**Background**
Paving crews lay concrete stones with a small laying machine, taking a whole layer from the pallet and setting it on the sand bed. They need a hydraulic paving stone laying clamp for the machine's boom. One driver works it, with a helper beside the load.

**Goals**
- Carry a working load of 400 kg. The grip must hold twice that at a friction of 0.3, and must last if a hose fails.
- Take layers 650 to 1,100 mm wide and 1,000 or 1,200 mm long. The main stone is a double-T, 200 x 165 x 80 mm, in rows of alternately six and five stones.
- Close the joints both ways, pressing the rows lengthways with at least 5 kN.
- Leave the row nearest the machine flat when the clamp lets go.
- Turn without end in either direction.
- Let one person change the layer size with ordinary hand tools.

**Constraints**
- The boom ends in two cheeks, 12 mm thick and 56 mm apart, bored 35 mm. With a layer on the ground, the boom pin may stand at most 900 mm above it.
- The clamp weighs at most 300 kg.
- The machine gives two double-acting oil circuits at 200 bar and 15 to 75 l/min, with up to 20 bar in the return. There is no electric supply.
- It works outdoors in sand, cement dust and rain.
- We build 300 a year, at a making cost of about 6,500 euros each.
- We are a steel fabricator. Special tooling must pay for itself within a year.

## Design

**What the load asks for**

1. **Lifting.** At the limits of the brief the boom carries 300 + 400 = 700 kg, or 6.9 kN. A bought 1 t rotator covers it.
2. **Gripping.** Two faces at a friction of 0.3 must hold 2 x 3.92 kN, so each needs 13.1 kN. At 80 bar a 50 mm cylinder with a 25 mm rod pulls only 11.8 kN. A 60 mm bore gives 2,337 mm² x 8 N/mm² = 18.7 kN, and I take that.

**Reaching from 650 to 1,100 mm**

3. **Short stroke, pinned settings.** One cylinder for the whole range needs about 500 mm of stroke with room to open. It would be some 690 mm long when closed, but at a 650 mm layer only 638 mm lie between its anchor and the far jaw's back. I use a 200 mm stroke with three anchor holes and seven range holes. Openings run from 582 to 1,263 mm. Pins with linch clips are also cheaper than a second cylinder, which the cost aim favours.
4. **Two slides in each guide.** Each guide is a folded 4 mm trough with a divider and a lid. The bed-side jaw slides in the outer cells on polyamide pads. The machine-side jaw sits in the inner cells, locked by 14 mm spring bolts, so it needs no pads.
5. **Slide size.** The grip acts 178 mm below the cylinder: 18.7 kN x 178 mm / 2 = 1.66 kNm on each 50 x 70 x 4 tube. That is about 140 MPa at the section slotted for the stop screw. The screw keeps at least 150 mm of slide on the pads.

**Gripping stones that differ in size**

6. **Spring fingers.** A stiff jaw plate would bear on the largest stones only. Each jaw has 24 fingers of spring steel, 48 x 4 mm, free over 55 mm. Double-T rows load only every second one: 18.7 kN / 12 = 1.56 kN, which bends a finger about 1.6 mm at some 650 MPa. Layers 1,000 mm long load only ten: 1.87 kN, 1.9 mm and some 800 MPa. Tempered strip of 1,200 MPa or more bears that as a single load; structural steel would not.
7. **Jaws.** Both are folded and welded plate, 1,200 mm long. The bed-side finger seat is 8 mm thick and backed by a second folded sheet. The machine-side seat has no such back, so it is 10 mm, with ribs round its fold.

**Closing the joints lengthways**

8. **Side arms on a four-bar.** The arms swing 156 degrees, up and clear of the pallet. A cylinder straight on a 135 mm crank would have about 28 mm of lever at each end of that swing, and press with only 1.5 kN. Instead a lever turns about 85 degrees and drives the arm through a short link. When the arm is down, the 40 mm cylinder at 130 bar gives 16.3 kN x 126 mm = 2.06 kNm, or 6.6 kN at the rail 310 mm from the pivot. The rails must be no longer than the layer is wide, or they catch the jaws. Beside the 720 mm pair on the clamp, a box holds pairs of 630, 780 and 940 mm. Each can be turned end for end, which shifts it 30 mm to suit the jaw setting, so at most 82 mm of the layer, half a stone, stay unpressed at a side. The longest pair has its own 900 mm backings. Half the force on a rail's end, 313 mm beyond the arm's leg, makes 3.3 kN x 313 mm = 1.03 kNm and about 165 MPa, which S235 bears.
9. **Short rows.** Adapters stand 100 mm out from the rails and press the five-stone rows. Wider layers have three such rows, so the box also holds a third adapter for each rail.
10. **Width.** An M16 spindle moves each arm unit 120 mm either way, so the rails stand 964 to 1,444 mm apart. A box tube joins the two spindle nuts, and the arms pull on each other instead of on the base plate.

**Leaving the last row flat**

11. **Push-off bar.** A bar over the machine-side row is lifted by a small cylinder and pressed down by two springs. They give about 0.66 kN as it meets the stones and 0.32 kN at the end of its 50 mm travel. A cylinder pushing down would follow uneven stones less freely. The lifting levers only lift, so the bar can rest while they go on.

**Hanging, turning and landing**

12. **Hanger.** Two crossed 25 mm pins, 55 mm apart, let the clamp swing both ways. Bronze washers under disc springs brake its swing.
13. **Rotator.** Clamp and full layer have about 150 kg m². Stopping them from 90 degrees a second in half a second takes 470 N m, and the vane motor is rated 560. With only the machine's closed valve to hold it, a failed hose would let the clamp swing on beside the helper. So a double pilot-operated check valve stands on the rotator's ports, with no hose between. Its shock relief opens at 200 bar, or 700 N m, which by calculation stops clamp and layer within about 15 degrees; to be tested. The rotator's shaft stands in one of three sockets, 56 mm apart, which set the balance.
14. **Landing.** From the first socket the clamp hangs low at its crank-set wheel legs, and lands on them first. Two discs and two screwed feet on the layer set the gripping depth.

**One lever, no electrics**

15. **Sequence in oil.** One circuit turns the clamp; the other must do everything else. Separate control of arms, jaws and bar would need three circuits. A manifold with seven cartridges orders the motions: bar up, arms down, jaws closed; then arms up, bar down, jaws open. A bypass passes 25 l/min, so the settings hold at higher engine speeds. A check valve on the main cylinder keeps the grip, unless the gauge's hose fails.
16. **Hoses.** The clamp's oil passes through the rotator's shaft. Compact 6 mm hoses run from the manifold in loops, which give slack for the settings and are bent no tighter than 52 mm.

**Making 300 a year**

- Plates: S355, laser-cut, folded where needed, MIG welded in jigs, then zinc plated. Tabs and slots place the guide dividers.
- Slides, beams and telescopes: sawn stock tube. The guides allow 1 to 2 mm of play a side for tubes used as welded.
- Pivot hubs: turned, and reamed after welding.
- Highly loaded pins: turned from tempered 42CrMo4.
- Lifting levers: 450 HB wear plate, on case-hardened sleeves.
- Pads: milled from cast polyamide.
- Manifold: aluminium 7075 bar, cross-drilled.
- Fingers: 48 x 300 = 14,400 a year, the one piece given a die.
- Bought: cylinders, rotator, valves, gauge, wheels, drawbar springs, chains, C-rails and fasteners.

**Assembly and service**

1. Weld and plate the frame, jaws, arms and bridge.
2. Fit pads and disc supports to the frame.
3. Fit fingers, push-off drive and wheel legs to the machine-side jaw; push it home and lock its spring bolts.
4. Slide in the bed-side jaw with the main cylinder; fit stop screws and anchor pin.
5. Add the side units, manifold, bridge, springs, chains, rotator and hanger.
6. Connect the hoses, bleed, set pressures and proof load.

Fingers change with one bolt each, and the pads are held by screws from outside.

**Check against the brief**

- Working load and grip: 11.2 kN at a friction of 0.3 against 7.8 kN needed, before guide friction. That friction takes most at wide settings; to be tested. At 1,100 mm, with 240 mm of slide on the pads and a friction of 0.3 there, 18.7 / (1 + 2 x 0.3 x 178 / 240) = 12.9 kN are left of the 13.1 needed, so pads of lower friction must be found.
- Grip after a hose failure: missed for one hose. The check valve guards against the others, to be tested, but the gauge's hose joins the cylinder behind it and would let the layer drop. The gauge must sit on the cylinder's port without a hose.
- Layer width: met, 582 to 1,263 mm for the 650 to 1,100 asked.
- Layer length: met, as the rails can be set 964 to 1,444 mm apart. For 1,000 mm, eight end fingers must be unbolted, and the rails rise between the closed jaws. At 650 mm these leave only about 690 mm between their finger seats, where 720 mm rails would catch; the 630 mm pair clears them by 25 mm or more at each side. The other pairs, on layers at least as wide as they are long, clear them by about 20 mm.
- Lengthways force: 6.6 kN with the arms fully down, but the 5 kN asked is not yet sure. At the grip valve's 120 bar, with 20 bar in the return, (15.1 - 1.9) kN x 126 / 310 = 5.4 kN are left before friction; to be measured, and the valve set higher if it falls short. The 720 mm rails would leave about 190 mm unpressed at each side of a 1,100 mm layer; the 940 mm pair leaves about 80 mm, and so reaches every row wider than 82 mm.
- Last row flat: to be tested on sand.
- Endless turning: the rotator gives it, but turning safely is missed. The boom must stay clear of the loop handles, which rise about 100 mm above its pin, and a helper's hand on a loop could be crushed there. The loops must be bent lower, but the raised rails reach 708 mm. With 25 mm for fingers and 30 mm of tube, the loops still reach 763 mm, only 52 mm below the pin. Whether that is low enough, or the handles must stand elsewhere, has to be worked out from the shape of the boom's underside, which the buyer must give. The model below still lacks this change, and also the gauge without a hose, the pads of lower friction, and the boxed rails with their longer backings and third adapters; all of these hold up its release.
- Change of size by one person: pins by hand, width, feet and rails by spanner; effort to be tested.
- Boom pin height: met, 815 mm, or 840 mm with the discs wound fully down, against 900 mm.
- Boom cheeks: a 40 mm link, 2 x 2 mm of washers and 2 x 6 mm of flanges fill the 56 mm, and 35 mm sockets the bores; their play must still be toleranced.
- Mass: the design figure is 226 kg; to be confirmed by weighing the first clamp.
- Oil supply: met with two circuits, as the side cylinders' 130 bar and 20 bar in the return stay under 200 bar; below 25 l/min the motions slow down.
- Sand and rain: plating and slots in the inner guide floors help; wear life to be tested.
- Tooling: only the fingers have a die; its payback is not costed.
- Cost: not costed against the 6,500 euros, which must be done before release; the price of the rotator's check valve and of the boxed rails is still to be worked out. Hand-set pins, stock tube and folded plate serve it.

Three weak spots stay open. The fingers work at high stress, and their fatigue life has to be worked out. The push-off rocker's straps are estimated at 210 MPa during lifting, still to be tested. The rotator has no brake: behind its closed check valve the vane motor still leaks a little, so the clamp may creep on a slope. How fast is to be tested, and a brake added if it endangers the helper.

design.py (build123d, millimetres) builds the pieces and their assembly, and ends with product, the parts list, where each made piece names the folder of its shop programs. Its other words: bodies: what moves as one, the first standing still; joins: how the copies of a body hold; joints: a tree, each at 0 in the pose drawn; stops: copies that meet at the end of a range; loops: pins that close a linkage; couples: gears, screws, belts and cables; followers: pushed along until they touch; springs: their two ends; cables: drawn only; order: each copy with the way it comes from, and how far; show: about six seconds of the product at work; stands: false if it is held, hung or bolted down; mounted: what a wall, door or bench holds; part_of: the larger machine; carries: the load of its use; yearly: how many are made in a year; spec: the ratings, loads, sizes and flows of such a product; drives: what moves each axis; tools: tool points with their payload. Part 1 of 5:

FILE: design.py
"""Hydraulic paver laying clamp. +x is the machine side, -x the sand bed; the jaws run along y."""
import math
from functools import cache

from build123d import *


SIDES = (-1, 1)

# Layer of pavers
LAYER_X, LAYER_TOP, PAVER_T = 15, 85, 80
FLOOR = LAYER_TOP - PAVER_T  # all heights count from 5 mm under the layer
PAVER_L, PAVER_W, ROW_PITCH, ROWS = 200, 164, 140, 5
LAYER_W = (ROWS - 1) * ROW_PITCH + PAVER_W
BED_EDGE, MACHINE_EDGE = LAYER_X - LAYER_W / 2, LAYER_X + LAYER_W / 2

# Guides: a folded trough with a divider and a lid, which make two cells. Stock tubes slide in them as welded, so they have 1 to 2 mm of play a side
GUIDE_L, GUIDE_Y, GUIDE_Z, GUIDE_T = 500, 233, 211, 4
CELL_W, CELL_H = 64, 94
TABS, TAB_L, TAB_PLAY = (-180, -60, 60, 180), 30, 0.2  # tabs in slots place the dividers and the channel walls for welding
GUIDE_W = 2 * CELL_W + 3 * GUIDE_T
GUIDE_TOP = GUIDE_Z + CELL_H / 2 + GUIDE_T
BED_SLIDE_Y, MACHINE_SLIDE_Y = GUIDE_Y + (CELL_W + GUIDE_T) / 2, GUIDE_Y - (CELL_W + GUIDE_T) / 2
BED_SLIDE = (50, 70, 4, 675)  # width, height, wall, length
MACHINE_SLIDE = (60, 90, 3, 550)
PAD_L, PAD_H, PAD_PLAY, PAD_SIDE_PLAY, PAD_X, PAD_SCREW_X = 240, 20, 1, 1.5, 128, 160
STOP_SCREW_X, BED_TRAVEL = -192, (-100, 300)  # a screw in a slot keeps 150 mm of each bed slide on its pads, however the pins are set
JAW_SETTINGS, SETTING_BOLT_X, SPRING_PIN_D = (-60, 0, 80, 160, 240), 168, 14  # the machine-side jaw, set so that the layer lies in the middle of the frame
BOSS_D, BOSS_H, PLUNGER_BOSS_H = 30, 21, 13

# Disc supports
OUTER_TUBE, OUTER_TUBE_X, OUTER_TUBE_Z = (50, 3), (-207, 120), 218
INNER_TUBE, INNER_TUBE_L, DISC_BOLT_X, DISC_PITCH = (40, 2.5), 330, -163, 64
OUTER_TUBE_Y = GUIDE_Y + GUIDE_W / 2 + OUTER_TUBE[0] / 2
DISC_X, DISC_Y, DISC_D, DISC_T = -288, 330, 96, 6
DISC_TUBE, DISC_TUBE_Z, DISC_STEM, DISC_STEM_L, DISC_ROD_L = (30, 3), (177, 298), 23, 150, 140
DISC_TRAVEL, DISC_STEM_R, NUT_L, DISC_KEY_Z = (-25, 40), 3, 20, 187
BAIL_L, BAIL_LEAN = 70, 25
FOOT_X, FOOT_Y, FOOT_D, FOOT_H, FOOT_STUD = 280, 100, 50, 14, 110  # two feet set the gripping depth on the machine side, over the discs' range

# Tower and the channels of the side slides
BASE_W, BASE_L, BASE_TOP, BASE_T = 270, 590, 291, 4
SLIDE_X, SLIDE_W, SLIDE_T, SLIDE_H, SLIDE_PLAY, SLIDE_SIDE_PLAY = -54, 76, 8, 112, 1, 1
CHANNEL_L, CHANNEL_T = 440, 4
CHANNEL_X = -SLIDE_X + SLIDE_W / 2 + SLIDE_SIDE_PLAY + CHANNEL_T / 2
CHANNEL_TOP = BASE_TOP + SLIDE_H + 2 * SLIDE_PLAY
STRIP_W, STRIP_T = 2 * (-SLIDE_X - SLIDE_W / 2 - SLIDE_SIDE_PLAY), 6
SPINDLE_Z, SPINDLE_NUT_Y, SPINDLE_BEARING_Y, WIDTH_TRAVEL, SPINDLE_NUT_T, SPINDLE_BEARING_T = 326, 275, 437, 120, 20, 12
SPINDLE_TIE, SPINDLE_TIE_L = (STRIP_W, 60, 2.5), 2 * SPINDLE_NUT_Y - SPINDLE_NUT_T
PORTAL_X, PORTAL_T, ROOF_TOP, ROOF_T, ROOF_X = 122, 5, 480, 4, (-160, 130)
CHEEK_Y, CHEEK_Z, CHEEK_T = 99, (264, 462), 4
EYE_Y, EYE_Z, EYE_R, EYE_WIRE, EYE_LEG = 45, 416, 35, 6, 52  # the eye that leads the push-off cylinder's hoses
TRAY_X, TRAY_Z, TRAY_DEPTH, TRAY_T = -327, (307, 402), 100, 3
TRAY_SCREWS = ((-250, 380), (-288, 362))
BLOCK, BLOCK_X, BLOCK_Z = (80, 160, 76), -272, 315  # valve manifold
BLOCK_SCREWS = [(x, y) for x in (-12, 22) for y in (-72, 72)]
PORT_D, STUD_L = 13.2, 12  # G1/4, ISO 1179
GAUGE, GAUGE_BRACKET_T = (190, 275, 350), 4

# Bridge, its springs and chains
ROTATOR_X, BRIDGE_W, BRIDGE_T, BRIDGE_TOP, BRIDGE_X = -98, 50, 6, 567, (-249, 213)
BRIDGE_PIVOT, BRIDGE_STOP, BRIDGE_SWING = (155, 590), (-215, 526), 1.2
SHAFT_BOLT_Z, SHAFT_BOLT_HOLE, SHAFT_SOCKET, SOCKET_PITCH = 540, 17, 54, 56
SOCKET_XS = [ROTATOR_X + k * SOCKET_PITCH for k in range(3)]  # the balance is set by the socket that the rotator stands in
SPRING_X, SPRING_Y, SPRING_Z, DRAWBAR_L, DRAWBAR_D, DRAWBAR_GAP = -240, 230, (355, 495), 207, 6, 12
COIL_D, COIL_WIRE, COIL_TURNS = 62, 9, 10
SPRING_TOP, SPRING_FOOT = SPRING_Z[0] - DRAWBAR_D / 2 + DRAWBAR_L, SPRING_Z[1] + DRAWBAR_D / 2 - DRAWBAR_L
LUG_T = 8
CHAIN_BAR_T, CHAIN_TOP_Y, CHAIN_FOOT_Y = 20, 70, 230
CHAIN_WIRE, CHAIN_PITCH, CHAIN_W, CHAIN_LINKS, CHAIN_PLAY = 6, 42, 24, 9, 2
STUD_D, STUD_HOLE = 9, CHAIN_BAR_T + CHAIN_WIRE + 2 * CHAIN_PLAY + 6.5
CHAIN_SPAN = CHAIN_LINKS * CHAIN_PITCH - 2 * CHAIN_WIRE
CHAIN_TOP_Z = SPRING_FOOT + math.sqrt(CHAIN_SPAN**2 - (CHAIN_TOP_Y + CHAIN_FOOT_Y) ** 2)

# Rotator and pendulum hanger
ROTATOR_D, ROTATOR_Z, ROTATOR_SHAFT_D, SHAFT_PORT_Z = 135, (630, 715), 40, 597
ROLL_Z, PITCH_Z, HANGER_PIN_D, HANGER_LINK, HANGER_EAR, FRICTION_T = 765, 820, 25, 40, 18, 2
HANGER_GRIP, HANGER_THREAD_L = HANGER_LINK + 2 * (HANGER_EAR + FRICTION_T), 46
BRAKE_SLEEVE_D, BRAKE_WASHER_T, BRAKE_SPRING_H = 32, 8, 2.8  # the disc spring is pressed down from 3.15, and follows the friction washers' wear
HEAD_PORTS = (-39, -13, 13, 39)

JAW_L, JAW_T, JAW_R, BAR_T, BAR_R = 1200, 5, 6, 8, 16
MACHINE_BAR_T, MACHINE_BAR_R = 10, 12  # no back braces this jaw's finger seat; the plate is S355MC, which folds to a radius of its thickness
SEAT_T = {-1: BAR_T, 1: MACHINE_BAR_T}
FINGER_PITCH, FINGER_W, FINGER_T, FINGER_BOLT, SEAT_START = 50, 48, 4, 78, 55  # double-T pavers load only every second finger: 650 MPa at 80 bar, and 800 on layers 1000 long
FINGER_YS = [(k + 0.5) * FINGER_PITCH - JAW_L / 2 for k in range(JAW_L // FINGER_PITCH)]
BED_TIP_Z, BED_LEAN, MACHINE_TIP_Z, MACHINE_LEAN = 33, 20, 42, 15
BACK_X, BACK_TOP, BACK_SHOULDER, BACK_END_TOP = -467, 264, 450, 190  # BACK_X: the inner face
BACK_FOOT, BACK_LEAN = 99, 28  # where the back meets the finger seat, up from the fingertips, and its slope
BED_BAR_TOP, SHELF_Z = GUIDE_Z - BED_SLIDE[1] / 2, GUIDE_Z + BED_SLIDE[1] / 2
SHELF_W, SHELF_Y = 119, (276, 430)
WEB_X, WEB_T, WEB_SHOULDER, WEB_SLOPE = 353, 6, 440, 24  # WEB_X: the inner face
WEB_Z = (GUIDE_Z - MACHINE_SLIDE[1] / 2, GUIDE_Z + MACHINE_SLIDE[1] / 2)
TOP_X = (312, 388)
RIB_YS, END_RIB_Y, RIB_FOOT = (-300, -250, -150, -50, 50, 150, 250, 300), 375, 62  # the ribs reach down the seat between the fingers' nuts

# Main cylinder; its three anchor holes and seven range holes give openings from 582 to 1263
MAIN = dict(bore=60, rod=25, tube=70, closed=390, front=325, pin=25, eye=50, base_w=72, rod_w=94, block=(68, 56, 62), pipe=10, pipe_lean=0)
MAIN_STROKE, STROKE_LEFT = 200, 30
ANCHOR_X, ANCHOR_Y, ANCHOR_T = 245, 41, 8
ANCHOR_XS = (100, 175, ANCHOR_X)
RANGE_BAR_Y, RANGE_BAR_T, RANGE_BAR_L, RANGE_HOLES, RANGE_PITCH = 52, 8, 546, 7, 56
RANGE_PIN_X = ANCHOR_X - MAIN["closed"] - STROKE_LEFT

# Push-off bar and its drive
SMALL_SLEEVE, FORK_SLEEVE, LARGE_SLEEVE = (14, 2.5), (16, 2.5), (18, 2.5)
PUSH_X, PUSH_Z, PUSH_TUBE, PUSH_L, PUSH_TRAVEL = 331, 127, (40, 3), 890, 50
EXTENSION, EXTENSION_L, EXTENSION_END, PLUNGER_Y = (30, 2.5), 240, 590, 425
PUSH_TOP = PUSH_Z + PUSH_TUBE[0] / 2
EXTENSION_Z = PUSH_Z - PUSH_TUBE[0] / 2 + PUSH_TUBE[1] + EXTENSION[0] / 2  # it lies on the bar's floor
PLUNGER_L = PUSH_TOP + PLUNGER_BOSS_H - EXTENSION_Z - EXTENSION[0] / 2 - 0.2  # the plunger's threaded sleeve reaches down to it, and takes up the play
POST_Y, POST_GAP, POST_T, ROLLER_D = 346, 34, 5, 50
POST_PLAY, POST_SWAY = 1.5, 7  # in the lower and the upper guide: either end of the bar can rise its whole way alone, and nothing wedges
ROLLER_Z = WEB_Z[1] + JAW_T + PUSH_TRAVEL + ROLLER_D / 2
SHAFT, SHAFT_D, SHAFT_WALL, SHAFT_L, HUB_D, HUB_L, LEVER_T = (404, 198), 25, 5, 764, 40, 28, 8
SHAFT_BUSH_D, SHAFT_BUSH_L = 28, 20  # wrapped bush 25 x 28 x 20
SHAFT_LEAN, LIFTER_R = math.degrees(math.atan2(PUSH_TRAVEL / 2, SHAFT[0] - PUSH_X)), 9
POST_PIN_Z = SHAFT[1] + PUSH_TRAVEL / 2 + (LIFTER_R + SMALL_SLEEVE[0] / 2) / math.cos(math.radians(SHAFT_LEAN))
CENTRE_LEVER = 38
CENTRE_PIN = (SHAFT[0] - CENTRE_LEVER * math.cos(math.radians(SHAFT_LEAN)), SHAFT[1] + CENTRE_LEVER * math.sin(math.radians(SHAFT_LEAN)))
ROCKER_Z, ROCKER_XS, ROCKER_T, ROCKER_GAP = 296, (235, 322, 398), 6, (91, 41)  # pivot, cylinder, link; the gap at the pivot and at the tip
ROCKER_CRANK, ROCKER_R = (38, 64), 9  # its two bends, from the pivot, and their radius
PUSH_EYE_Z, PUSH_STROKE = 232, 14
PUSH_SPRING_Y, PUSH_SPRING = 146, dict(wire=4, outer=36, active_coils=13, free_length=185)
TAIL_Y, TAIL_BOLT, TAIL_L, TAIL_LEAN = 330, (275, 124), 355, 7  # the tails are held by their bolts alone, and the posts guide the bar

# Wheel legs
LEG_X, LEG_Y, LEG_TUBE, LEG_TUBE_Z, LEG_INNER, LEG_INNER_Z = 594, 430, (48.3, 2.3), (190, 394), (42.4, 2.6), (76, 339)
LEG_TRAVEL, LEG_OVERRUN, LEG_KEY_Z, LEG_ROD_L, CAP_T = 40, 16, 205, 135, 5
MOUNT_Z, MOUNT_BOLT_Y, LEG_WEB_T, SADDLE_DEPTH = 204, 32, 8, 4
FORK_Z, FORK_GAP, FORK_T, FORK_DROOP = 92, 43, 5, 20
AXLE, AXLE_D, WHEEL_D, WHEEL_W, WHEEL_HUB = (-42, -11), 15, 125, 40, 53  # from the fork's pivot
FORK_EAR, FORK_ROD_D = (-84, 32), 10
FORK_STOP = (-(LEG_INNER[0] + FORK_ROD_D) / 2, 30)
HEAD_AXIS, HEAD_W, HEAD_T, HEAD_TAP, HEAD_BORE, HEAD_STEM = 38, 44, 25, 20, 26, 26
CRANK_D, CRANK_R, GRIP_D, GRIP_L = 12, 18, 24, 80
CRANK_Y, CRANK_THREAD_L, WAVE_T = 44, 18, 0.5
CRANK_PATH = [(0, -40, 0), (0, CRANK_Y, 0), (-62, CRANK_Y, -22), (-88, CRANK_Y, -152), (12, CRANK_Y, -208)]
WHEEL_SPRING_AT = (22, 10.5)  # it hooks round the bridge between two holes in the flange of the leg's bracket

# Side arms: one unit is drawn reaching toward +y, and the other is the same unit turned half round
BEAM, BEAM_Y, BEAM_Z, BEAM_L = (60, 4), 408, 438, 364
ARM_PIVOT, LEVER_PIVOT, LEVER_PIN, LINK_PIN, SIDE_BASE = (516, 348), (516, 248), (460, 392), (478, 478), (85, 325)
ARM_TILT = 24  # the raised rail looks this far below level
ARM_SWING = 180 - ARM_TILT
ARM_LEG_X, ARM_GAP, ARM_T, BRACKET_T = 172, 36, 6, 8
PIN_D, PIVOT_HUB_D, FLAG_T, FLAG_L = 20, 35, 3, 26
LEVER_GAP, LINK_T, LUG_GAP = 36, 12, 13
RAIL_UP, RAIL_FACE, RAIL, RAIL_L, RAIL_SLOT, RAIL_SCREW_X = 310, -86, (50, 30, 3), 720, 22, 215  # along and across the arm's channels, from its pivot
BACKING_L, CROSS_TUBE, CROSS_UP, CROSS_OUT = 525, (50, 4), 193, -87
RAIL_BACK = RAIL_FACE - RAIL[1]
POST_CHANNEL, POST_CHANNEL_L, CHANNEL_BOLTS = (45, 30, 4), 115, (226, 252)
ADAPTER_XS, ADAPTER_OUT = (LAYER_X - ROW_PITCH, LAYER_X + ROW_PITCH), 100
BUFFER_Z, BUFFER_L, ARM_BACK = 513, 15, -41
SIDE = dict(bore=40, rod=20, tube=50, closed=380, front=300, pin=20, eye=40, base_w=58, rod_w=34, block=(50, 50, 40), pipe=8, pipe_lean=35)
HANDLE_X, HANDLE_D, HANDLE_R, SOCKET, SOCKET_Z, HANDLE_PIN_Z = 144, 30, 70, (38, 3.6), (412, 472), 432
HANDLE_Y = BEAM_Y - BEAM[0] / 2 - SOCKET[0] / 2
HANDLE_HALF = [(HANDLE_X, HANDLE_Y, SOCKET_Z[0]), (HANDLE_X, HANDLE_Y, 505), (156, 490, 795), (305, 712, 908)]
HANDLE_PATH = HANDLE_HALF + [(-x, y, z) for x, y, z in reversed(HANDLE_HALF)]

# Hexagon bolts and nuts: across flats, head height, nut height, lock nut height
HEXAGONS = {6: (10, 4, 5.2, 7), 8: (13, 5.3, 6.8, 9.2), 10: (16, 6.4, 8.4, 11.4), 12: (18, 7.5, 10.8, 14.4), 16: (24, 10, 14.8, 19.6), 20: (30, 12.5, 18, 24)}
CLEAR = {6: 6.6, 8: 9, 10: 11, 12: 13, 16: 17}
ON_FLOOR = (Align.CENTER, Align.CENTER, Align.MIN)
HANGING = (Align.CENTER, Align.CENTER, Align.MAX)


# ---------------------------------------------------------------- sketches and paths

def corner_edges(points, closed):
    """Lines through the points, each (place, radius), with a tangent arc at every corner that has a radius."""
    ends, arcs = [], []
    for k, (p, r) in enumerate(points):
        if r and (closed or 0 < k < len(points) - 1):
            a, b = (points[k - 1][0] - p).normalized(), (points[(k + 1) % len(points)][0] - p).normalized()
            half = math.radians(a.get_angle(b)) / 2
            ends.append((p + a * r / math.tan(half), p + b * r / math.tan(half)))
            arcs.append(Edge.make_three_point_arc(ends[-1][0], p + (a + b).normalized() * (r / math.sin(half) - r), ends[-1][1]))
        else:
            ends.append((p, p))
            arcs.append(None)
    edges = []
    for k, arc in enumerate(arcs):
        edges += [arc] if arc else []
        start = ends[(k + 1) % len(ends)][0]
        if (closed or k < len(ends) - 1) and (start - ends[k][1]).length > 1e-6:
            edges.append(Edge.make_line(ends[k][1], start))
    return edges


def upward(edges):
    face = Face(Wire(edges))
    return face if face.normal_at().Z > 0 else -face


def outline(*points):
    """A face from its corners, (x, y) or (x, y, corner radius)."""
    return upward(corner_edges([(Vector(p[0], p[1]), p[2] if len(p) > 2 else 0) for p in points], True))


def mirrored(*half):
    """A face that is symmetric about its y axis, from the corners of its right half."""
    return outline(*half, *[(-p[0], *p[1:]) for p in reversed(half)])


def belt(*circles):
    """A face as a belt would lie anticlockwise round circles (x, y, r); a negative r is a hollow, r = 0 a corner."""
    runs = []
    for (x0, y0, r0), (x1, y1, r1) in zip(circles, circles[1:] + circles[:1]):
        angle = math.atan2(y1 - y0, x1 - x0) - math.acos((r0 - r1) / math.hypot(x1 - x0, y1 - y0))
        out = Vector(math.cos(angle), math.sin(angle))
        runs.append((Vector(x0, y0) + out * r0, Vector(x1, y1) + out * r1))
    edges = []
    for (a, b), (c, _), circle in zip(runs, runs[1:] + runs[:1], circles[1:] + circles[:1]):
        edges.append(Edge.make_line(a, b))
        if circle[2]:
            edges.append(Edge.make_tangent_arc(b, b - a, c))
    return upward(edges)


def folded(points, t, r):
    """The section of a folded sheet from the corners of its middle line, with the inside bend radius r."""
    ways = [(Vector(*b) - Vector(*a)).normalized() for a, b in zip(points, points[1:])]
    left, right = [], []
    for p, a, b in zip(points, ways[:1] + ways, ways + ways[-1:]):
        across = Vector(-a.Y - b.Y, a.X + b.X) * (t / 2 / (1 + a.dot(b)))
        turn = a.cross(b).Z
        radii = (0, 0) if abs(turn) < 1e-9 else (r, r + t) if turn > 0 else (r + t, r)
        left.append((p[0] + across.X, p[1] + across.Y, radii[0]))
        right.append((p[0] - across.X, p[1] - across.Y, radii[1]))
    return outline(*left, *reversed(right))


def bent_path(points, r):
    return Wire(corner_edges([(Vector(*p), r) for p in points], False))


def holes(d, *places):
    """Round holes in the sketch that is being drawn."""
    for x, y in places:
        add(Pos(x, y) * Face(Wire.make_circle(d / 2)), mode=Mode.SUBTRACT)


def drilled(d, start, way, depth):
    return Solid.make_cylinder(d / 2, depth, Plane(start, z_dir=way))


def box_section(w, h, wall):
    with BuildSketch() as section:
        RectangleRounded(w, h, 2 * wall)
        RectangleRounded(w - 2 * wall, h - 2 * wall, wall, mode=Mode.SUBTRACT)
    return section.sketch


def tab_row(length, across):
    """Tabs, or their slots, along x."""
    return [Pos(x, 0) * Face.make_rect(length, across) for x in TABS]


def tab_slots(t, place=Location()):
    add([place * slot for slot in tab_row(TAB_L + TAB_PLAY, t + TAB_PLAY)], mode=Mode.SUBTRACT)


def less(p, origin):
    return tuple(a - b for a, b in zip(p, origin))


def on_arm(up, out):
    """A place on the raised arm, from its pivot: up along the slanted channels, and out square to them."""
    s, c = math.sin(math.radians(ARM_TILT)), math.cos(math.radians(ARM_TILT))
    return (up * s + out * c, up * c - out * s)


def on_seat(side, up, out):
    """A place (x, z) on a jaw, from the fingertips: up along the fingers, and out behind their gripping face."""
    edge, tip, lean = (BED_EDGE, BED_TIP_Z, BED_LEAN) if side < 0 else (MACHINE_EDGE, MACHINE_TIP_Z, MACHINE_LEAN)
    s, c = math.sin(math.radians(lean)), math.cos(math.radians(lean))
    return (edge + side * (up * s + out * c), tip + up * c - out * s)


def seat_corner(side, z):
    """Where the middle of a jaw's finger seat reaches the height z."""
    (x0, z0), (x1, z1) = (on_seat(side, up, FINGER_T + SEAT_T[side] / 2) for up in (0, 100))
    return (x0 + (x1 - x0) * (z - z0) / (z1 - z0), z)


def seat_holes(side, d, up, ys, origin):
    """Holes square through a finger seat, in a jaw piece that is drawn in section about origin."""
    a, b = Vector(*less(on_seat(side, up, 0), origin)), Vector(*less(on_seat(side, up, FINGER_T + SEAT_T[side] + 1), origin))
    return [drilled(d, a + Vector(0, 0, y), b - a, (b - a).length) for y in ys]


def lever_pin_at(swing):
    """Where the four-bar puts the lever's pin when the arm has swung down by this angle."""
    pin = Vector(*ARM_PIVOT) + Vector(*less(LINK_PIN, ARM_PIVOT)).rotate(Axis.Z, -swing)
    span, lever, link = pin - Vector(*LEVER_PIVOT), math.dist(LEVER_PIN, LEVER_PIVOT), math.dist(LEVER_PIN, LINK_PIN)
    angle = math.degrees(math.acos((lever**2 + span.length**2 - link**2) / (2 * lever * span.length)))
    return Vector(*LEVER_PIVOT) + span.normalized().rotate(Axis.Z, angle) * lever


SIDE_STROKE = math.ceil((lever_pin_at(ARM_SWING) - Vector(*SIDE_BASE)).length - SIDE["closed"])
SIDE_OUT = math.dist(LEVER_PIN, SIDE_BASE) - SIDE["closed"]
STOP_TRAVEL = math.dist(BRIDGE_PIVOT, BRIDGE_STOP) * math.radians(BRIDGE_SWING)


# ---------------------------------------------------------------- frame: guides and tower

def make_guide_trough():
    y, low, high = (GUIDE_W - GUIDE_T) / 2, -(CELL_H + GUIDE_T) / 2, CELL_H / 2
    with BuildPart() as part:
        extrude(folded([(-y, high), (-y, low), (y, low), (y, high)], GUIDE_T, GUIDE_T), GUIDE_L / 2, both=True)
        with BuildSketch(Plane.ZY):
            with Locations(*[(s * x, 0) for s in SIDES for x in (118, 194)]):
                Circle(22)
        extrude(amount=GUIDE_W, both=True, mode=Mode.SUBTRACT)
        with BuildSketch(Plane.ZX.offset(low)):
            add(tab_row(TAB_L + TAB_PLAY, GUIDE_T + TAB_PLAY))
            with Locations(*[(s * PAD_SCREW_X, BED_SLIDE_Y - GUIDE_Y) for s in SIDES]):  # pad screws, under the outer cell
                Circle(CLEAR[8] / 2)
            with Locations(*[(x, MACHINE_SLIDE_Y - GUIDE_Y) for x in (-120, 0, 120)]):  # sand falls out of the inner cell
                SlotOverall(96, 32)
        extrude(amount=GUIDE_T, both=True, mode=Mode.SUBTRACT)
    return part.part


def make_guide_divider():
    with BuildPart() as part:
        with BuildSketch():
            Rectangle(GUIDE_L, CELL_H)
            add(tab_row(TAB_L, CELL_H + 2 * GUIDE_T))
            with GridLocations(120, 0, 4, 1):
                SlotOverall(92, 56, mode=Mode.SUBTRACT)
        extrude(amount=GUIDE_T / 2, both=True)
    return part.part


def make_guide_lid():
    with BuildPart() as part:
        with BuildSketch():
            RectangleRounded(GUIDE_L, GUIDE_W, 2)
            holes(CLEAR[8], *[(s * PAD_SCREW_X, BED_SLIDE_Y - GUIDE_Y) for s in SIDES])
            holes(CLEAR[16], (STOP_SCREW_X, BED_SLIDE_Y - GUIDE_Y))
            holes(SPRING_PIN_D + 0.5, (SETTING_BOLT_X, MACHINE_SLIDE_Y - GUIDE_Y))
            tab_slots(GUIDE_T)
        extrude(amount=GUIDE_T / 2, both=True)
    return part.part


PAD_W, PAD_GROOVE, PAD_FLOOR, PAD_CHAMFER = CELL_W - 1.5, BED_SLIDE[0] + 2 * PAD_SIDE_PLAY, (CELL_H - BED_SLIDE[1]) / 2 - PAD_PLAY, 3
PAD_NUT, PAD_NUT_FLANGE, PAD_RECESS = (10, 6), (18, 1.5), 18.5  # a flanged nut lies 3.5 mm under the face, and a screw draws its shank to the steel wall


def make_slide_pad():
    w, groove = PAD_W / 2, PAD_GROOVE / 2
    with BuildPart() as part:
        extrude(Plane.YZ * mirrored((w - PAD_CHAMFER, 0), (w, PAD_CHAMFER), (w, PAD_H), (groove, PAD_H), (groove, PAD_FLOOR)), PAD_L / 2, both=True)
        add([drilled(d, (PAD_SCREW_X - PAD_X, 0, z), (0, 0, 1), PAD_H) for d, z in ((PAD_NUT[0], 0), (PAD_RECESS, PAD_NUT[1]))], mode=Mode.SUBTRACT)
        add(drilled(CLEAR[16], (-STOP_SCREW_X - PAD_X, 0, 0), (0, 0, 1), PAD_H), mode=Mode.SUBTRACT)
    return part.part


def make_spring_bolt_boss():
    with BuildPart() as part:
        Cylinder(BOSS_D / 2, BOSS_H, align=ON_FLOOR)
        chamfer(part.edges().sort_by(Axis.Z)[-1], 1)
        Cylinder(10, BOSS_H, align=ON_FLOOR, mode=Mode.SUBTRACT)  # M20 x 1.5
    return part.part


def make_outer_tube():
    size, wall = OUTER_TUBE
    with BuildPart() as part:
        extrude(box_section(size, size, wall), OUTER_TUBE_X[1] - OUTER_TUBE_X[0])
        for x in range(-110, 101, 30):
            add(drilled(18, (-size / 2, 0, x - OUTER_TUBE_X[0]), (1, 0, 0), size), mode=Mode.SUBTRACT)
        add(drilled(SPRING_PIN_D + 0.5, (-size / 2, 0, DISC_BOLT_X - OUTER_TUBE_X[0]), (1, 0, 0), size), mode=Mode.SUBTRACT)
    return part.part


def make_base_plate():
    x, low = (BASE_W - BASE_T) / 2, GUIDE_TOP - BASE_TOP
    with BuildPart() as part:
        extrude(folded([(-x, low), (-x, -BASE_T / 2), (x, -BASE_T / 2), (x, low)], BASE_T, BASE_T), BASE_L / 2, both=True)
        with BuildSketch(Plane.XZ):  # windows under the side slides
            with GridLocations(-2 * SLIDE_X, 150, 2, 3):
                SlotOverall(120, 44, rotation=90)
            with GridLocations(0, 150, 1, 4):
                SlotOverall(50, 12, rotation=90)  # plug welds for the spindle tie
            add([Pos(s * CHANNEL_X, 0) * Rot(0, 0, 90) * slot for s in SIDES for slot in tab_row(TAB_L + TAB_PLAY, CHANNEL_T + TAB_PLAY)])
        extrude(amount=BASE_T, mode=Mode.SUBTRACT)
        with BuildSketch(Plane.XZ):  # takes the main cylinder's hoses at the narrowest setting
            with Locations((BASE_W / 2, 0)):
                RectangleRounded(BASE_W - 2 * CHANNEL_X - 13, 240, 10)
        extrude(amount=-low, mode=Mode.SUBTRACT)
        with BuildSketch(Plane.ZY):  # the cylinder's valve block passes here on its way in
            with Locations((0, low)):
                RectangleRounded(MAIN["block"][1] + 30, 32, 6)
        extrude(amount=BASE_W, mode=Mode.SUBTRACT)
    return part.part


def make_channel_wall():
    with BuildPart() as part:
        with BuildSketch():
            Rectangle(CHANNEL_L, CHANNEL_TOP - BASE_TOP)
            add(tab_row(TAB_L, CHANNEL_TOP - BASE_TOP + 2 * CHANNEL_T))
            with GridLocations(45, 0, 10, 1):
                SlotOverall(58, 12, rotation=90, mode=Mode.SUBTRACT)
        extrude(amount=CHANNEL_T / 2, both=True)
    return part.part


def make_channel_lid():
    x, y, a, b = CHANNEL_X + 8, CHANNEL_L / 2, -SLIDE_X - 20, -SLIDE_X + 20
    half = [(x, -y, 3), (x, y, 3), (-a, y, 3), (-a, -30, 15), (-b, -30, 15), (-b, y, 3)]  # a slot for the hoses of each side cylinder
    with BuildPart() as part:
        with BuildSketch():
            add(outline(*half, *[(-u, -v, r) for u, v, r in half]))
            for s in SIDES:
                tab_slots(CHANNEL_T, Pos(s * CHANNEL_X, 0) * Rot(0, 0, 90))
        extrude(amount=CHANNEL_T / 2, both=True)
    return part.part


def make_channel_strip():  # keeps the two side slides apart
    with BuildPart() as part:
        with BuildSketch():
            Rectangle(STRIP_W, CHANNEL_L - 20)
            with GridLocations(0, 110, 1, 4):
                SlotOverall(60, 16, rotation=90, mode=Mode.SUBTRACT)  # plug welds
        extrude(amount=STRIP_T / 2, both=True)
    return part.part


def make_spindle_tie():  # joins the two spindle nuts, so that the arms' 6.6 kN pull on each other and not on the base plate
    with BuildPart() as part:
        extrude(box_section(*SPINDLE_TIE), SPINDLE_TIE_L / 2, both=True)
    return part.part


def make_spindle_nut():
    foot = BASE_TOP - SPINDLE_Z
    with BuildPart() as part:
        with BuildSketch():
            add(mirrored((STRIP_W / 2, foot), (STRIP_W / 2, foot + SPINDLE_TIE[1] + 4, 4)))
            holes(16, (0, 0))
        extrude(amount=SPINDLE_NUT_T / 2, both=True)
    return part.part


def portal_outline():
    return mirrored((235, 0), (235, 45, 15), (104, ROOF_TOP - ROOF_T - BASE_TOP))


def make_front_portal():
    with BuildPart() as part:
        with BuildSketch():
            add(portal_outline())
            add(mirrored((200, -1), (200, 34, 12), (88, 155, 15)), mode=Mode.SUBTRACT)
        extrude(amount=PORTAL_T / 2, both=True)
    return part.part


EYE_PATH = [(0, 0, EYE_LEG), (0, 0, -EYE_R), (2 * EYE_R, 0, -EYE_R), (2 * EYE_R, 0, EYE_R), (22, 0, EYE_R)]


def make_hose_eye():
    path = bent_path(EYE_PATH, EYE_R)
    with BuildPart() as part:
        with BuildSketch(Plane(EYE_PATH[0], z_dir=(0, 0, -1))):
            Circle(EYE_WIRE / 2)
        sweep(path=path)
    return part.part


def make_rear_portal():
    with BuildPart() as part:
        with BuildSketch():
            add(portal_outline())
            add(mirrored((84, 70, 15), (84, 170, 15)), mode=Mode.SUBTRACT)  # the hoses pass here
            holes(40, (-165, 42), (165, 42))
        extrude(amount=PORTAL_T / 2, both=True)
    return part.part


def make_tower_roof():
    with BuildPart() as part:
        extrude(folded([(-134, -28), (-109, -ROOF_T / 2), (109, -ROOF_T / 2), (134, -28)], ROOF_T, ROOF_T), (ROOF_X[1] - ROOF_X[0]) / 2, both=True)
        with BuildSketch(Plane.XZ):
            SlotOverall(110, 70, rotation=90)
        extrude(amount=ROOF_T, mode=Mode.SUBTRACT)
    return part.part


def make_tower_cheek():
    """It braces the tower along x."""
    root, edge, under = -PORTAL_X - PORTAL_T / 2, -BASE_W / 2, ROOF_TOP - ROOF_T
    low, high = CHEEK_Z
    head = [(root, under), (ROOF_X[0], under), (ROOF_X[0] - (under - high), high, 20)]  # reaches up under the roof
    foot = [(edge, low), (edge, BASE_TOP, 2 * BASE_T), (root, BASE_TOP)]  # wraps the base plate's fold
    corners = [*head, (-261, high, 10), (-302, 398, 10), (-302, 330, 10), (-254, 290, 10), (-225, low, 10), *foot]
    with BuildPart() as part:
        with BuildSketch():
            add(outline(*[(p[0] - BLOCK_X, p[1] - BLOCK_Z, *p[2:]) for p in corners]))
            holes(CLEAR[8], *[less(p, (BLOCK_X, BLOCK_Z)) for p in TRAY_SCREWS])
        extrude(amount=CHEEK_T / 2, both=True)
    return part.part


def make_valve_floor():
    with BuildPart() as part:
        with BuildSketch():
            RectangleRounded(BLOCK[0] + 10, 2 * CHEEK_Y - CHEEK_T, 2)
            holes(CLEAR[8], *BLOCK_SCREWS)
            SlotOverall(110, 50, rotation=90, mode=Mode.SUBTRACT)
        extrude(amount=CHEEK_T / 2, both=True)
    return part.part


def make_valve_tray():
    y, high = CHEEK_Y + (CHEEK_T + TRAY_T) / 2, (TRAY_Z[1] - TRAY_Z[0]) / 2
    with BuildPart() as part:
        extrude(folded([(TRAY_DEPTH, -y), (TRAY_T / 2, -y), (TRAY_T / 2, y), (TRAY_DEPTH, y)], TRAY_T, TRAY_T), high, both=True)
        with BuildSketch(Plane.XZ):
            add(outline((58, -high), (TRAY_DEPTH, -high), (TRAY_DEPTH, 32 - high)))
            with Locations(*[less(p, (TRAY_X, sum(TRAY_Z) / 2)) for p in TRAY_SCREWS]):
                Circle(CLEAR[8] / 2)
        extrude(amount=y + TRAY_T, both=True, mode=Mode.SUBTRACT)
    return part.part


# The manifold has two galleries, (x, z), for the closing and the opening line. Seven cartridges stand in two rows on its +x face, which steps back
# for the longer release valve. In each of the four columns a riser joins the cartridges' sides and ends on top.
CLOSING, OPENING, GALLERY_D, PASSAGE_D, PORT_DEPTH, BLOCK_SCREW_DEPTH = (-28, 17), (3, 48), 10, 6, 16, 16
CAVITY_D, CAVITY_PITCH, CAVITY_THREAD, CAVITY_SIDE = 19.05, 25.4 / 16, 12.5, 15.5  # cavities SAE 08, 3/4-16 UNF
TWO_WAY, THREE_WAY = ((17.5, 18.5), (12.7, 29)), ((17.5, 18.5), (15.87, 32), (14.27, 43.3))  # bores and depths of SAE 08-2 and 08-3
O_RING_SEAT, O_RING_ANGLE, LEAD_IN, LEAD_ANGLE = 20.6, 15, 0.5, 30  # the tapered mouth of ISO 11926, and the cones that lead the nose's seals into their bores
O_RING_DEPTH, LEAD_DEPTH = (O_RING_SEAT - CAVITY_D) / 2 / math.tan(math.radians(O_RING_ANGLE)), LEAD_IN / math.tan(math.radians(LEAD_ANGLE))
COLUMN_PITCH, BLOCK_STEP, PILOT_X, BRANCH_Z = 30, 8, -17, 34
ARM_Y, GRIP_Y, BAR_Y, RELEASE_Y = (k * COLUMN_PITCH - 36 for k in range(4))
FRONT_X, STEP_X, STEP_Y = BLOCK[0] / 2, BLOCK[0] / 2 - BLOCK_STEP, RELEASE_Y - COLUMN_PITCH / 2
CAVITIES = {  # the mouth, the bores, and the x that the passage behind the nose reaches
    "arms": ((FRONT_X, ARM_Y, CLOSING[1]), TWO_WAY, CLOSING[0]),  # sequence valve, 100 bar
    "grip": ((FRONT_X, GRIP_Y, CLOSING[1]), TWO_WAY, CLOSING[0]),  # sequence valve, 120 bar
    "bar": ((FRONT_X, BAR_Y, OPENING[1]), TWO_WAY, OPENING[0]),  # sequence valve, 85 bar
    "grip limit": ((FRONT_X, GRIP_Y, OPENING[1]), TWO_WAY, OPENING[0]),  # relief valve, 80 bar; it spills into the other gallery, which is then the return
    "release limit": ((STEP_X, RELEASE_Y, CLOSING[1]), TWO_WAY, CLOSING[0]),  # relief valve, 30 bar, likewise
    "delay": ((FRONT_X, BAR_Y, CLOSING[1]), TWO_WAY, PILOT_X),  # flow regulator, 0.4 l/min, behind the bar's sequence valve
    "release": ((STEP_X, RELEASE_Y, OPENING[1]), THREE_WAY, PILOT_X),  # the opening gallery crosses its middle; 70 bar behind the regulator, on its nose, open it
}
SUPPLY_PORTS = {"close": (CLOSING[0], GRIP_Y, CLOSING[1]), "open": (OPENING[0], -60, OPENING[1])}  # x, y, and the height down to which each is drilled
LOW_PORTS = {
    "far arm down": (FRONT_X - CAVITY_SIDE, ARM_Y, CLOSING[1]), "grip": (FRONT_X - CAVITY_SIDE, GRIP_Y, CLOSING[1]),
    "bar down": (PILOT_X, BAR_Y, CLOSING[1]), "release": (STEP_X - CAVITY_SIDE, RELEASE_Y, CLOSING[1]),
}
HIGH_PORTS = {  # long elbows lead these over the others
    "near arm down": (-20, ARM_Y, BRANCH_Z), "near arm up": (OPENING[0], -17, OPENING[1]), "far arm up": (OPENING[0], 8, OPENING[1]), "bar up": (CLOSING[0], 46, CLOSING[1]),
}
PORTS = SUPPLY_PORTS | LOW_PORTS | HIGH_PORTS
PLUGGED = [  # mouth, way, diameter and depth of the drillings that a plug shuts
    *[((CLOSING[0], s * BLOCK[1] / 2, CLOSING[1]), (0, -s, 0), GALLERY_D, BLOCK[1] / 2) for s in SIDES],
    ((OPENING[0], -BLOCK[1] / 2, OPENING[1]), (0, 1, 0), GALLERY_D, BLOCK[1] / 2 + BAR_Y),
    ((OPENING[0], BLOCK[1] / 2, OPENING[1]), (0, -1, 0), PASSAGE_D, BLOCK[1] / 2 - BAR_Y),  # narrower, to pass between the release valve's seals
    ((PILOT_X, BLOCK[1] / 2, OPENING[1]), (0, -1, 0), PASSAGE_D, BLOCK[1] / 2 - BAR_Y),  # the release valve's pilot line
    ((-FRONT_X, ARM_Y, BRANCH_Z), (1, 0, 0), PASSAGE_D, BLOCK[0] - CAVITY_SIDE),  # from the far arm to the near one
    ((FRONT_X - CAVITY_SIDE, BAR_Y, BLOCK[2]), (0, 0, -1), PASSAGE_D, BLOCK[2] - CLOSING[1]),  # from the bar's sequence valve to the regulator
]
DRILLINGS = PLUGGED + [((x, y, BLOCK[2]), (0, 0, -1), GALLERY_D if name in SUPPLY_PORTS else PASSAGE_D, BLOCK[2] - z) for name, (x, y, z) in PORTS.items()]


def cavity(bores):
    """From its mouth at the origin along +z."""
    points = [(0, 0), (O_RING_SEAT / 2, 0), (CAVITY_D / 2, O_RING_DEPTH), (CAVITY_D / 2, CAVITY_THREAD), (bores[0][0] / 2, CAVITY_THREAD)]
    for (d, depth), (narrower, _) in zip(bores, bores[1:]):
        points += [(d / 2, depth), (narrower / 2 + LEAD_IN, depth), (narrower / 2, depth + LEAD_DEPTH)]
    with BuildPart() as tool:
        revolve(Plane.XZ * outline(*points, (bores[-1][0] / 2, bores[-1][1]), (0, bores[-1][1])), Axis.Z)
    return tool.part


def passage(d, mouth, way, depth):
    """It ends in the drill's point."""
    with BuildPart() as tool:
        revolve(Plane.XZ * outline((0, 0), (d / 2, 0), (d / 2, depth), (0, depth + d / 2 / math.tan(math.radians(70)))), Axis.Z)
    return Location(Plane(mouth, z_dir=way)) * tool.part


def make_valve_block():
    w, l, h = BLOCK
    cavities = [Location(Plane(mouth, z_dir=(-1, 0, 0))) * cavity(bores) for mouth, bores, _ in CAVITIES.values()]
    with BuildPart() as part:
        extrude(outline((-FRONT_X, -l / 2), (FRONT_X, -l / 2), (FRONT_X, STEP_Y), (STEP_X, STEP_Y), (STEP_X, l / 2), (-FRONT_X, l / 2)), h)
        add(cavities, mode=Mode.SUBTRACT)
        add([drilled(PASSAGE_D, mouth, (-1, 0, 0), mouth[0] - x) for mouth, _, x in CAVITIES.values()], mode=Mode.SUBTRACT)
        for mouth, way, d, depth in DRILLINGS:
            add([drilled(PORT_D, mouth, way, PORT_DEPTH), (passage if d == GALLERY_D else drilled)(d, mouth, way, depth)], mode=Mode.SUBTRACT)
        add([drilled(8, (x, y, 0), (0, 0, 1), BLOCK_SCREW_DEPTH) for x, y in BLOCK_SCREWS], mode=Mode.SUBTRACT)
    return part.part


def make_gauge_bracket():
    with BuildPart() as part:
        with BuildSketch():
            add(belt((0, 0, 17), (-17, GUIDE_TOP - GAUGE[2], 0), (17, GUIDE_TOP - GAUGE[2], 0)))
            holes(14, (0, 0))
        extrude(amount=GAUGE_BRACKET_T / 2, both=True)
    return part.part


def anchor_lug(d):
    """Its wide foot stiffens the guide's lid where the slides bear on it."""
    foot, half = GUIDE_TOP - SPRING_FOOT, CELL_W + 2
    with BuildPart() as part:
        with BuildSketch():
            add(belt((0, 0, 15), (-32, foot + 26, -12), (-half, foot + 12, 0), (-half, foot, 0), (half, foot, 0), (half, foot + 12, 0), (32, foot + 26, -12)))
            holes(d, (0, 0))
        extrude(amount=LUG_T / 2, both=True)
    return part.part


def make_spring_lug():
    return anchor_lug(CLEAR[10])


def make_chain_lug():
    return anchor_lug(8)


SPINE_TOP = 514


def make_bridge_cheek():
    ring = [(*BRIDGE_PIVOT, 24), (-20, SPINE_TOP + 150, -150), (-150, SPINE_TOP + 40, -40), (*BRIDGE_STOP, 20), (ROOF_X[0], ROOF_TOP, 0), (ROOF_X[1], ROOF_TOP, 0)]
    with BuildPart() as part:
        with BuildSketch():
            add(belt(*[(*less(c[:2], BRIDGE_PIVOT), c[2]) for c in ring]))
            holes(16.5, (0, 0), less(BRIDGE_STOP, BRIDGE_PIVOT))
            holes(28, (-56, -68))
        extrude(amount=BRIDGE_T / 2, both=True)
    return part.part


# ---------------------------------------------------------------- bridge and hanger

def make_bridge_side():
    origin = (ROTATOR_X, SHAFT_BOLT_Z)
    x0, x1 = BRIDGE_X
    corners = [(x0, 494), (-195, 494, 30), (-145, 518, 60), (85, 522, 40), (125, 503, 15), (x1, 503), (x1, 580, 10), (180, 615, 20), (135, 615, 20), (95, BRIDGE_TOP + 4, 30), (-170, BRIDGE_TOP + 4, 60), (x0, 550)]
    lean = math.degrees(math.atan2(BRIDGE_PIVOT[1] - BRIDGE_STOP[1], BRIDGE_PIVOT[0] - BRIDGE_STOP[0]))
    with BuildPart() as part:
        with BuildSketch():
            add(outline(*[(*less(p[:2], origin), *p[2:]) for p in corners]))
            holes(SHAFT_BOLT_HOLE, *[(x - ROTATOR_X, 0) for x in SOCKET_XS])
            holes(BRIDGE_SLEEVE[0] + 0.3, less(BRIDGE_PIVOT, origin))
            with Locations(less(BRIDGE_STOP, origin)):  # the slot's ends stop the bridge's swing
                SlotCenterToCenter(2 * STOP_TRAVEL - 1.9, BRIDGE_SLEEVE[0] + 2, rotation=90 + lean, mode=Mode.SUBTRACT)
        extrude(amount=BRIDGE_T / 2, both=True)
    return part.part


def make_bridge_top():
    start = SOCKET_XS[-1] - ROTATOR_X + SHAFT_SOCKET / 2
    with BuildPart() as part:
        with BuildSketch():
            add(outline((start, -BRIDGE_W / 2), (220, -BRIDGE_W / 2), (220, BRIDGE_W / 2), (start, BRIDGE_W / 2)))
        extrude(amount=JAW_T / 2, both=True)
    return part.part


def make_shaft_socket():
    with BuildPart() as part:
        Box(SHAFT_SOCKET, BRIDGE_W, SHAFT_SOCKET)
        Cylinder(ROTATOR_SHAFT_D / 2 + 0.1, SHAFT_SOCKET, mode=Mode.SUBTRACT)
        add(drilled(SHAFT_BOLT_HOLE, (0, -BRIDGE_W / 2, 0), (0, 1, 0), BRIDGE_W), mode=Mode.SUBTRACT)
    return part.part


def make_spring_bar():
    low, high = 494 - SPRING_TOP, 548 - SPRING_TOP
    with BuildPart() as part:
        with BuildSketch():
            add(belt((SPRING_Y, 0, 16), (40, high + 60, -60), (-40, high + 60, -60), (-SPRING_Y, 0, 16), (-40, low + 60, 60), (40, low + 60, 60)))
            holes(CLEAR[10], (-SPRING_Y, 0), (SPRING_Y, 0))
        extrude(amount=LUG_T / 2, both=True)
    return part.part


def make_chain_bar():
    with BuildPart() as part:
        with BuildSketch():
            add(belt((CHAIN_TOP_Y, 0, 15), (30, 20, 15), (-30, 20, 15), (-CHAIN_TOP_Y, 0, 15), (0, -50, -60)))
            holes(STUD_D + 0.2, (-CHAIN_TOP_Y, 0), (CHAIN_TOP_Y, 0))
        extrude(amount=CHAIN_BAR_T / 2, both=True)
    return part.part


def make_chain_stud():
    with BuildPart() as part:
        Cylinder(STUD_D / 2, STUD_HOLE + 9, align=ON_FLOOR)
        add(drilled(5, (-STUD_D, 0, STUD_HOLE), (1, 0, 0), 2 * STUD_D), mode=Mode.SUBTRACT)
    return part.part


def make_hanger_link(bored=True):
    with BuildPart() as part:
        with BuildSketch(Plane.YZ):
            add(mirrored((HANGER_LINK / 2, -22, 18), (HANGER_LINK / 2, PITCH_Z - ROLL_Z + 22, 4)))
        extrude(amount=HANGER_LINK / 2, both=True)
        if bored:
            add(drilled(HANGER_PIN_D + 0.2, (-HANGER_LINK / 2, 0, 0), (1, 0, 0), HANGER_LINK), mode=Mode.SUBTRACT)
            add(drilled(HANGER_PIN_D + 0.2, (0, -HANGER_LINK / 2, PITCH_Z - ROLL_Z), (0, 1, 0), HANGER_LINK), mode=Mode.SUBTRACT)
    return part.part


def make_hanger_pin():
    r, shank = HANGER_PIN_D / 2 - 0.05, HANGER_GRIP - 4  # the thread runs on under the heavy washer, so that the nut has 10 mm to take up
    with BuildPart() as part:
        revolve(Plane.XZ * outline((0, 8), (18, 8), (19, 7), (19, 0), (r, 0), (r, 1 - shank), (r - 1, -shank), (10, -shank), (10, 2 - shank - HANGER_THREAD_L), (8, -shank - HANGER_THREAD_L), (0, -shank - HANGER_THREAD_L)), Axis.Z)
    return part.part


def make_pin_socket():  # sits in the boom's cheek; turned round, it suits a wider boom
    with BuildPart() as part:
        r = HANGER_PIN_D / 2 + 0.05
        revolve(Plane.XZ * outline((r, 0), (24, 0), (24, 6), (17.5, 6), (17.5, HANGER_EAR - 1), (16.5, HANGER_EAR), (r, HANGER_EAR)), Axis.Z)
    return part.part


def make_brake_sleeve():  # slides in one of the rotator's ears, and so presses the friction washers without bending it
    with BuildPart() as part:
        Cylinder(BRAKE_SLEEVE_D / 2 - 0.05, HANGER_EAR, align=ON_FLOOR)
        chamfer(part.edges().filter_by(GeomType.CIRCLE), 0.5)
        Cylinder(HANGER_PIN_D / 2 + 0.05, HANGER_EAR, align=ON_FLOOR, mode=Mode.SUBTRACT)
    return part.part


# ---------------------------------------------------------------- bed-side jaw

BED_ORIGIN, MACHINE_ORIGIN = (BACK_X, BED_BAR_TOP), (WEB_X, WEB_Z[0])


def make_bed_jaw_bar():
    z = BED_BAR_TOP - BAR_T / 2
    line = [(BACK_X, z), seat_corner(-1, z), on_seat(-1, SEAT_START, FINGER_T + BAR_T / 2)]
    with BuildPart() as part:
        extrude(folded([less(p, BED_ORIGIN) for p in line], BAR_T, BAR_R), JAW_L / 2, both=True)
        add(seat_holes(-1, CLEAR[10], FINGER_BOLT, FINGER_YS, BED_ORIGIN), mode=Mode.SUBTRACT)
        add(seat_holes(-1, 16, 112, [y for y in range(-560, 561, 80) if abs(abs(y) - BED_SLIDE_Y) > BED_SLIDE[0] + 10], BED_ORIGIN), mode=Mode.SUBTRACT)
    return part.part


def make_bed_jaw_back():
    x, top, half = -JAW_T / 2, BACK_TOP - BED_BAR_TOP, JAW_L / 2
    foot = Vector(*less(on_seat(-1, BACK_FOOT, FINGER_T + BAR_T), BED_ORIGIN))
    way = Vector(1, 0).rotate(Axis.Z, -BACK_LEAN)  # meets the seat's back with its upper edge
    end = foot + way.rotate(Axis.Z, -90) * (JAW_T / 2)
    knee = end - way * ((end.X - x) / way.X)
    with BuildPart() as part:
        extrude(folded([(x, top), (x, knee.Y), (end.X, end.Y)], JAW_T, JAW_R), half, both=True)
        with BuildSketch(Plane.ZY.offset(-1)):
            for s in SIDES:
                add(outline((s * BACK_SHOULDER, top), (s * half, BACK_END_TOP - BED_BAR_TOP), (s * half, top)))
            with Locations(*[(y, GUIDE_Z - BED_BAR_TOP) for y in (-330, -180, -100, 0, 100, 180, 330)]):
                Circle(21)
            with Locations(*[(s * BED_SLIDE_Y, GUIDE_Z - BED_BAR_TOP) for s in SIDES]):
                Circle(16)
        extrude(amount=JAW_T + 2, mode=Mode.SUBTRACT)
    return part.part


def make_bed_jaw_shelf():
    with BuildPart() as part:
        with BuildSketch():
            add(mirrored((SHELF_Y[1], 0), (SHELF_Y[0] + 20, SHELF_W, 10), (200, SHELF_W, 20), (90, SHELF_W - 30, 20)))
            holes(44, (-BED_SLIDE_Y - 55, 42), (BED_SLIDE_Y + 55, 42))
            holes(24, (-150, 60), (150, 60))
        extrude(amount=JAW_T / 2, both=True)
    return part.part

BULKHEAD_YS = (*[BED_SLIDE_Y + e * (BED_SLIDE[0] - BAR_T) / 2 for e in SIDES], JAW_L / 2 - BAR_T)


def make_jaw_bulkhead():  # closes each end of the jaw
    top, tip = BED_BAR_TOP - BAR_T, BACK_X + 8
    (x0, z0), (x1, z1) = (on_seat(-1, up, FINGER_T + BAR_T) for up in (BACK_FOOT, 200))
    corners = [(x0, z0, 1), (x0 + (x1 - x0) * (top - z0) / (z1 - z0), top, BAR_R), (tip, top), (tip, z0 + (x0 - tip) * math.tan(math.radians(BACK_LEAN)))]
    with BuildPart() as part:
        extrude(outline(*[(*less(p[:2], BED_ORIGIN), *p[2:]) for p in corners]), BAR_T / 2, both=True)
    return part.part


STOP_SLOT_W, STOP_SLOT_L, STOP_SLOT_AT = 16 + 2 * PAD_SIDE_PLAY + 1, BED_TRAVEL[1] - BED_TRAVEL[0] - 4, STOP_SCREW_X - BACK_X + sum(BED_TRAVEL) / 2


def make_bed_slide():
    with BuildPart() as part:
        extrude(box_section(*BED_SLIDE[:3]), BED_SLIDE[3])
        with BuildSketch(Plane.ZX):  # for the stop screw, in the wall that the grip compresses
            with Locations((STOP_SLOT_AT, 0)):
                SlotCenterToCenter(STOP_SLOT_L, STOP_SLOT_W)
        extrude(amount=BED_SLIDE[1], mode=Mode.SUBTRACT)
    return part.part


def make_range_bar():  # seven settings
    high, first = BED_SLIDE[1] / 2, RANGE_PIN_X - BACK_X - 2 * RANGE_PITCH
    with BuildPart() as part:
        with BuildSketch():
            add(outline((0, -high), (90, -high, 20), (150, -28, 20), (RANGE_BAR_L, -28, 20), (RANGE_BAR_L, 28, 20), (150, 28, 20), (90, high, 20), (0, high)))
            holes(MAIN["pin"] + 0.3, *[(first + k * RANGE_PITCH, 0) for k in range(RANGE_HOLES)])
        extrude(amount=RANGE_BAR_T / 2, both=True)
    return part.part


RANGE_GRIP, ANCHOR_GRIP, CLIP_OUT = 2 * RANGE_BAR_Y + RANGE_BAR_T, 2 * ANCHOR_Y + ANCHOR_T, 6


def socket_pin(grip):
    """A linch pin keeps it in, so that it is reset by hand."""
    r, length = MAIN["pin"] / 2 - 0.05, grip + CLIP_OUT + 10
    with BuildPart() as part:
        revolve(Plane.XZ * outline((0, 6), (17, 6), (18, 5), (18, 0), (r, 0), (r, 4 - length), (r - 2, -length), (0, -length)), Axis.Z)
        add(drilled(6.5, (-r, 0, -grip - CLIP_OUT), (1, 0, 0), 2 * r), mode=Mode.SUBTRACT)
    return part.part


def make_range_pin():  # it is pulled with the jaws open, when it stands clear of the guides
    return socket_pin(RANGE_GRIP)


def make_anchor_pin():
    return socket_pin(ANCHOR_GRIP)


def make_finger():
    with BuildPart() as part:
        with BuildSketch():
            add(belt((0, 0, FINGER_W / 2), (2 - FINGER_W / 2, 2 - FINGER_BOLT, 2), (FINGER_W / 2 - 2, 2 - FINGER_BOLT, 2)))
            holes(CLEAR[10], (0, 0))
        extrude(amount=FINGER_T / 2, both=True)
    return part.part


# ---------------------------------------------------------------- machine-side jaw

POST_W, TIE_X = PUSH_TUBE[0], 295
POST_OUTSIDE = POST_GAP + 2 * POST_T
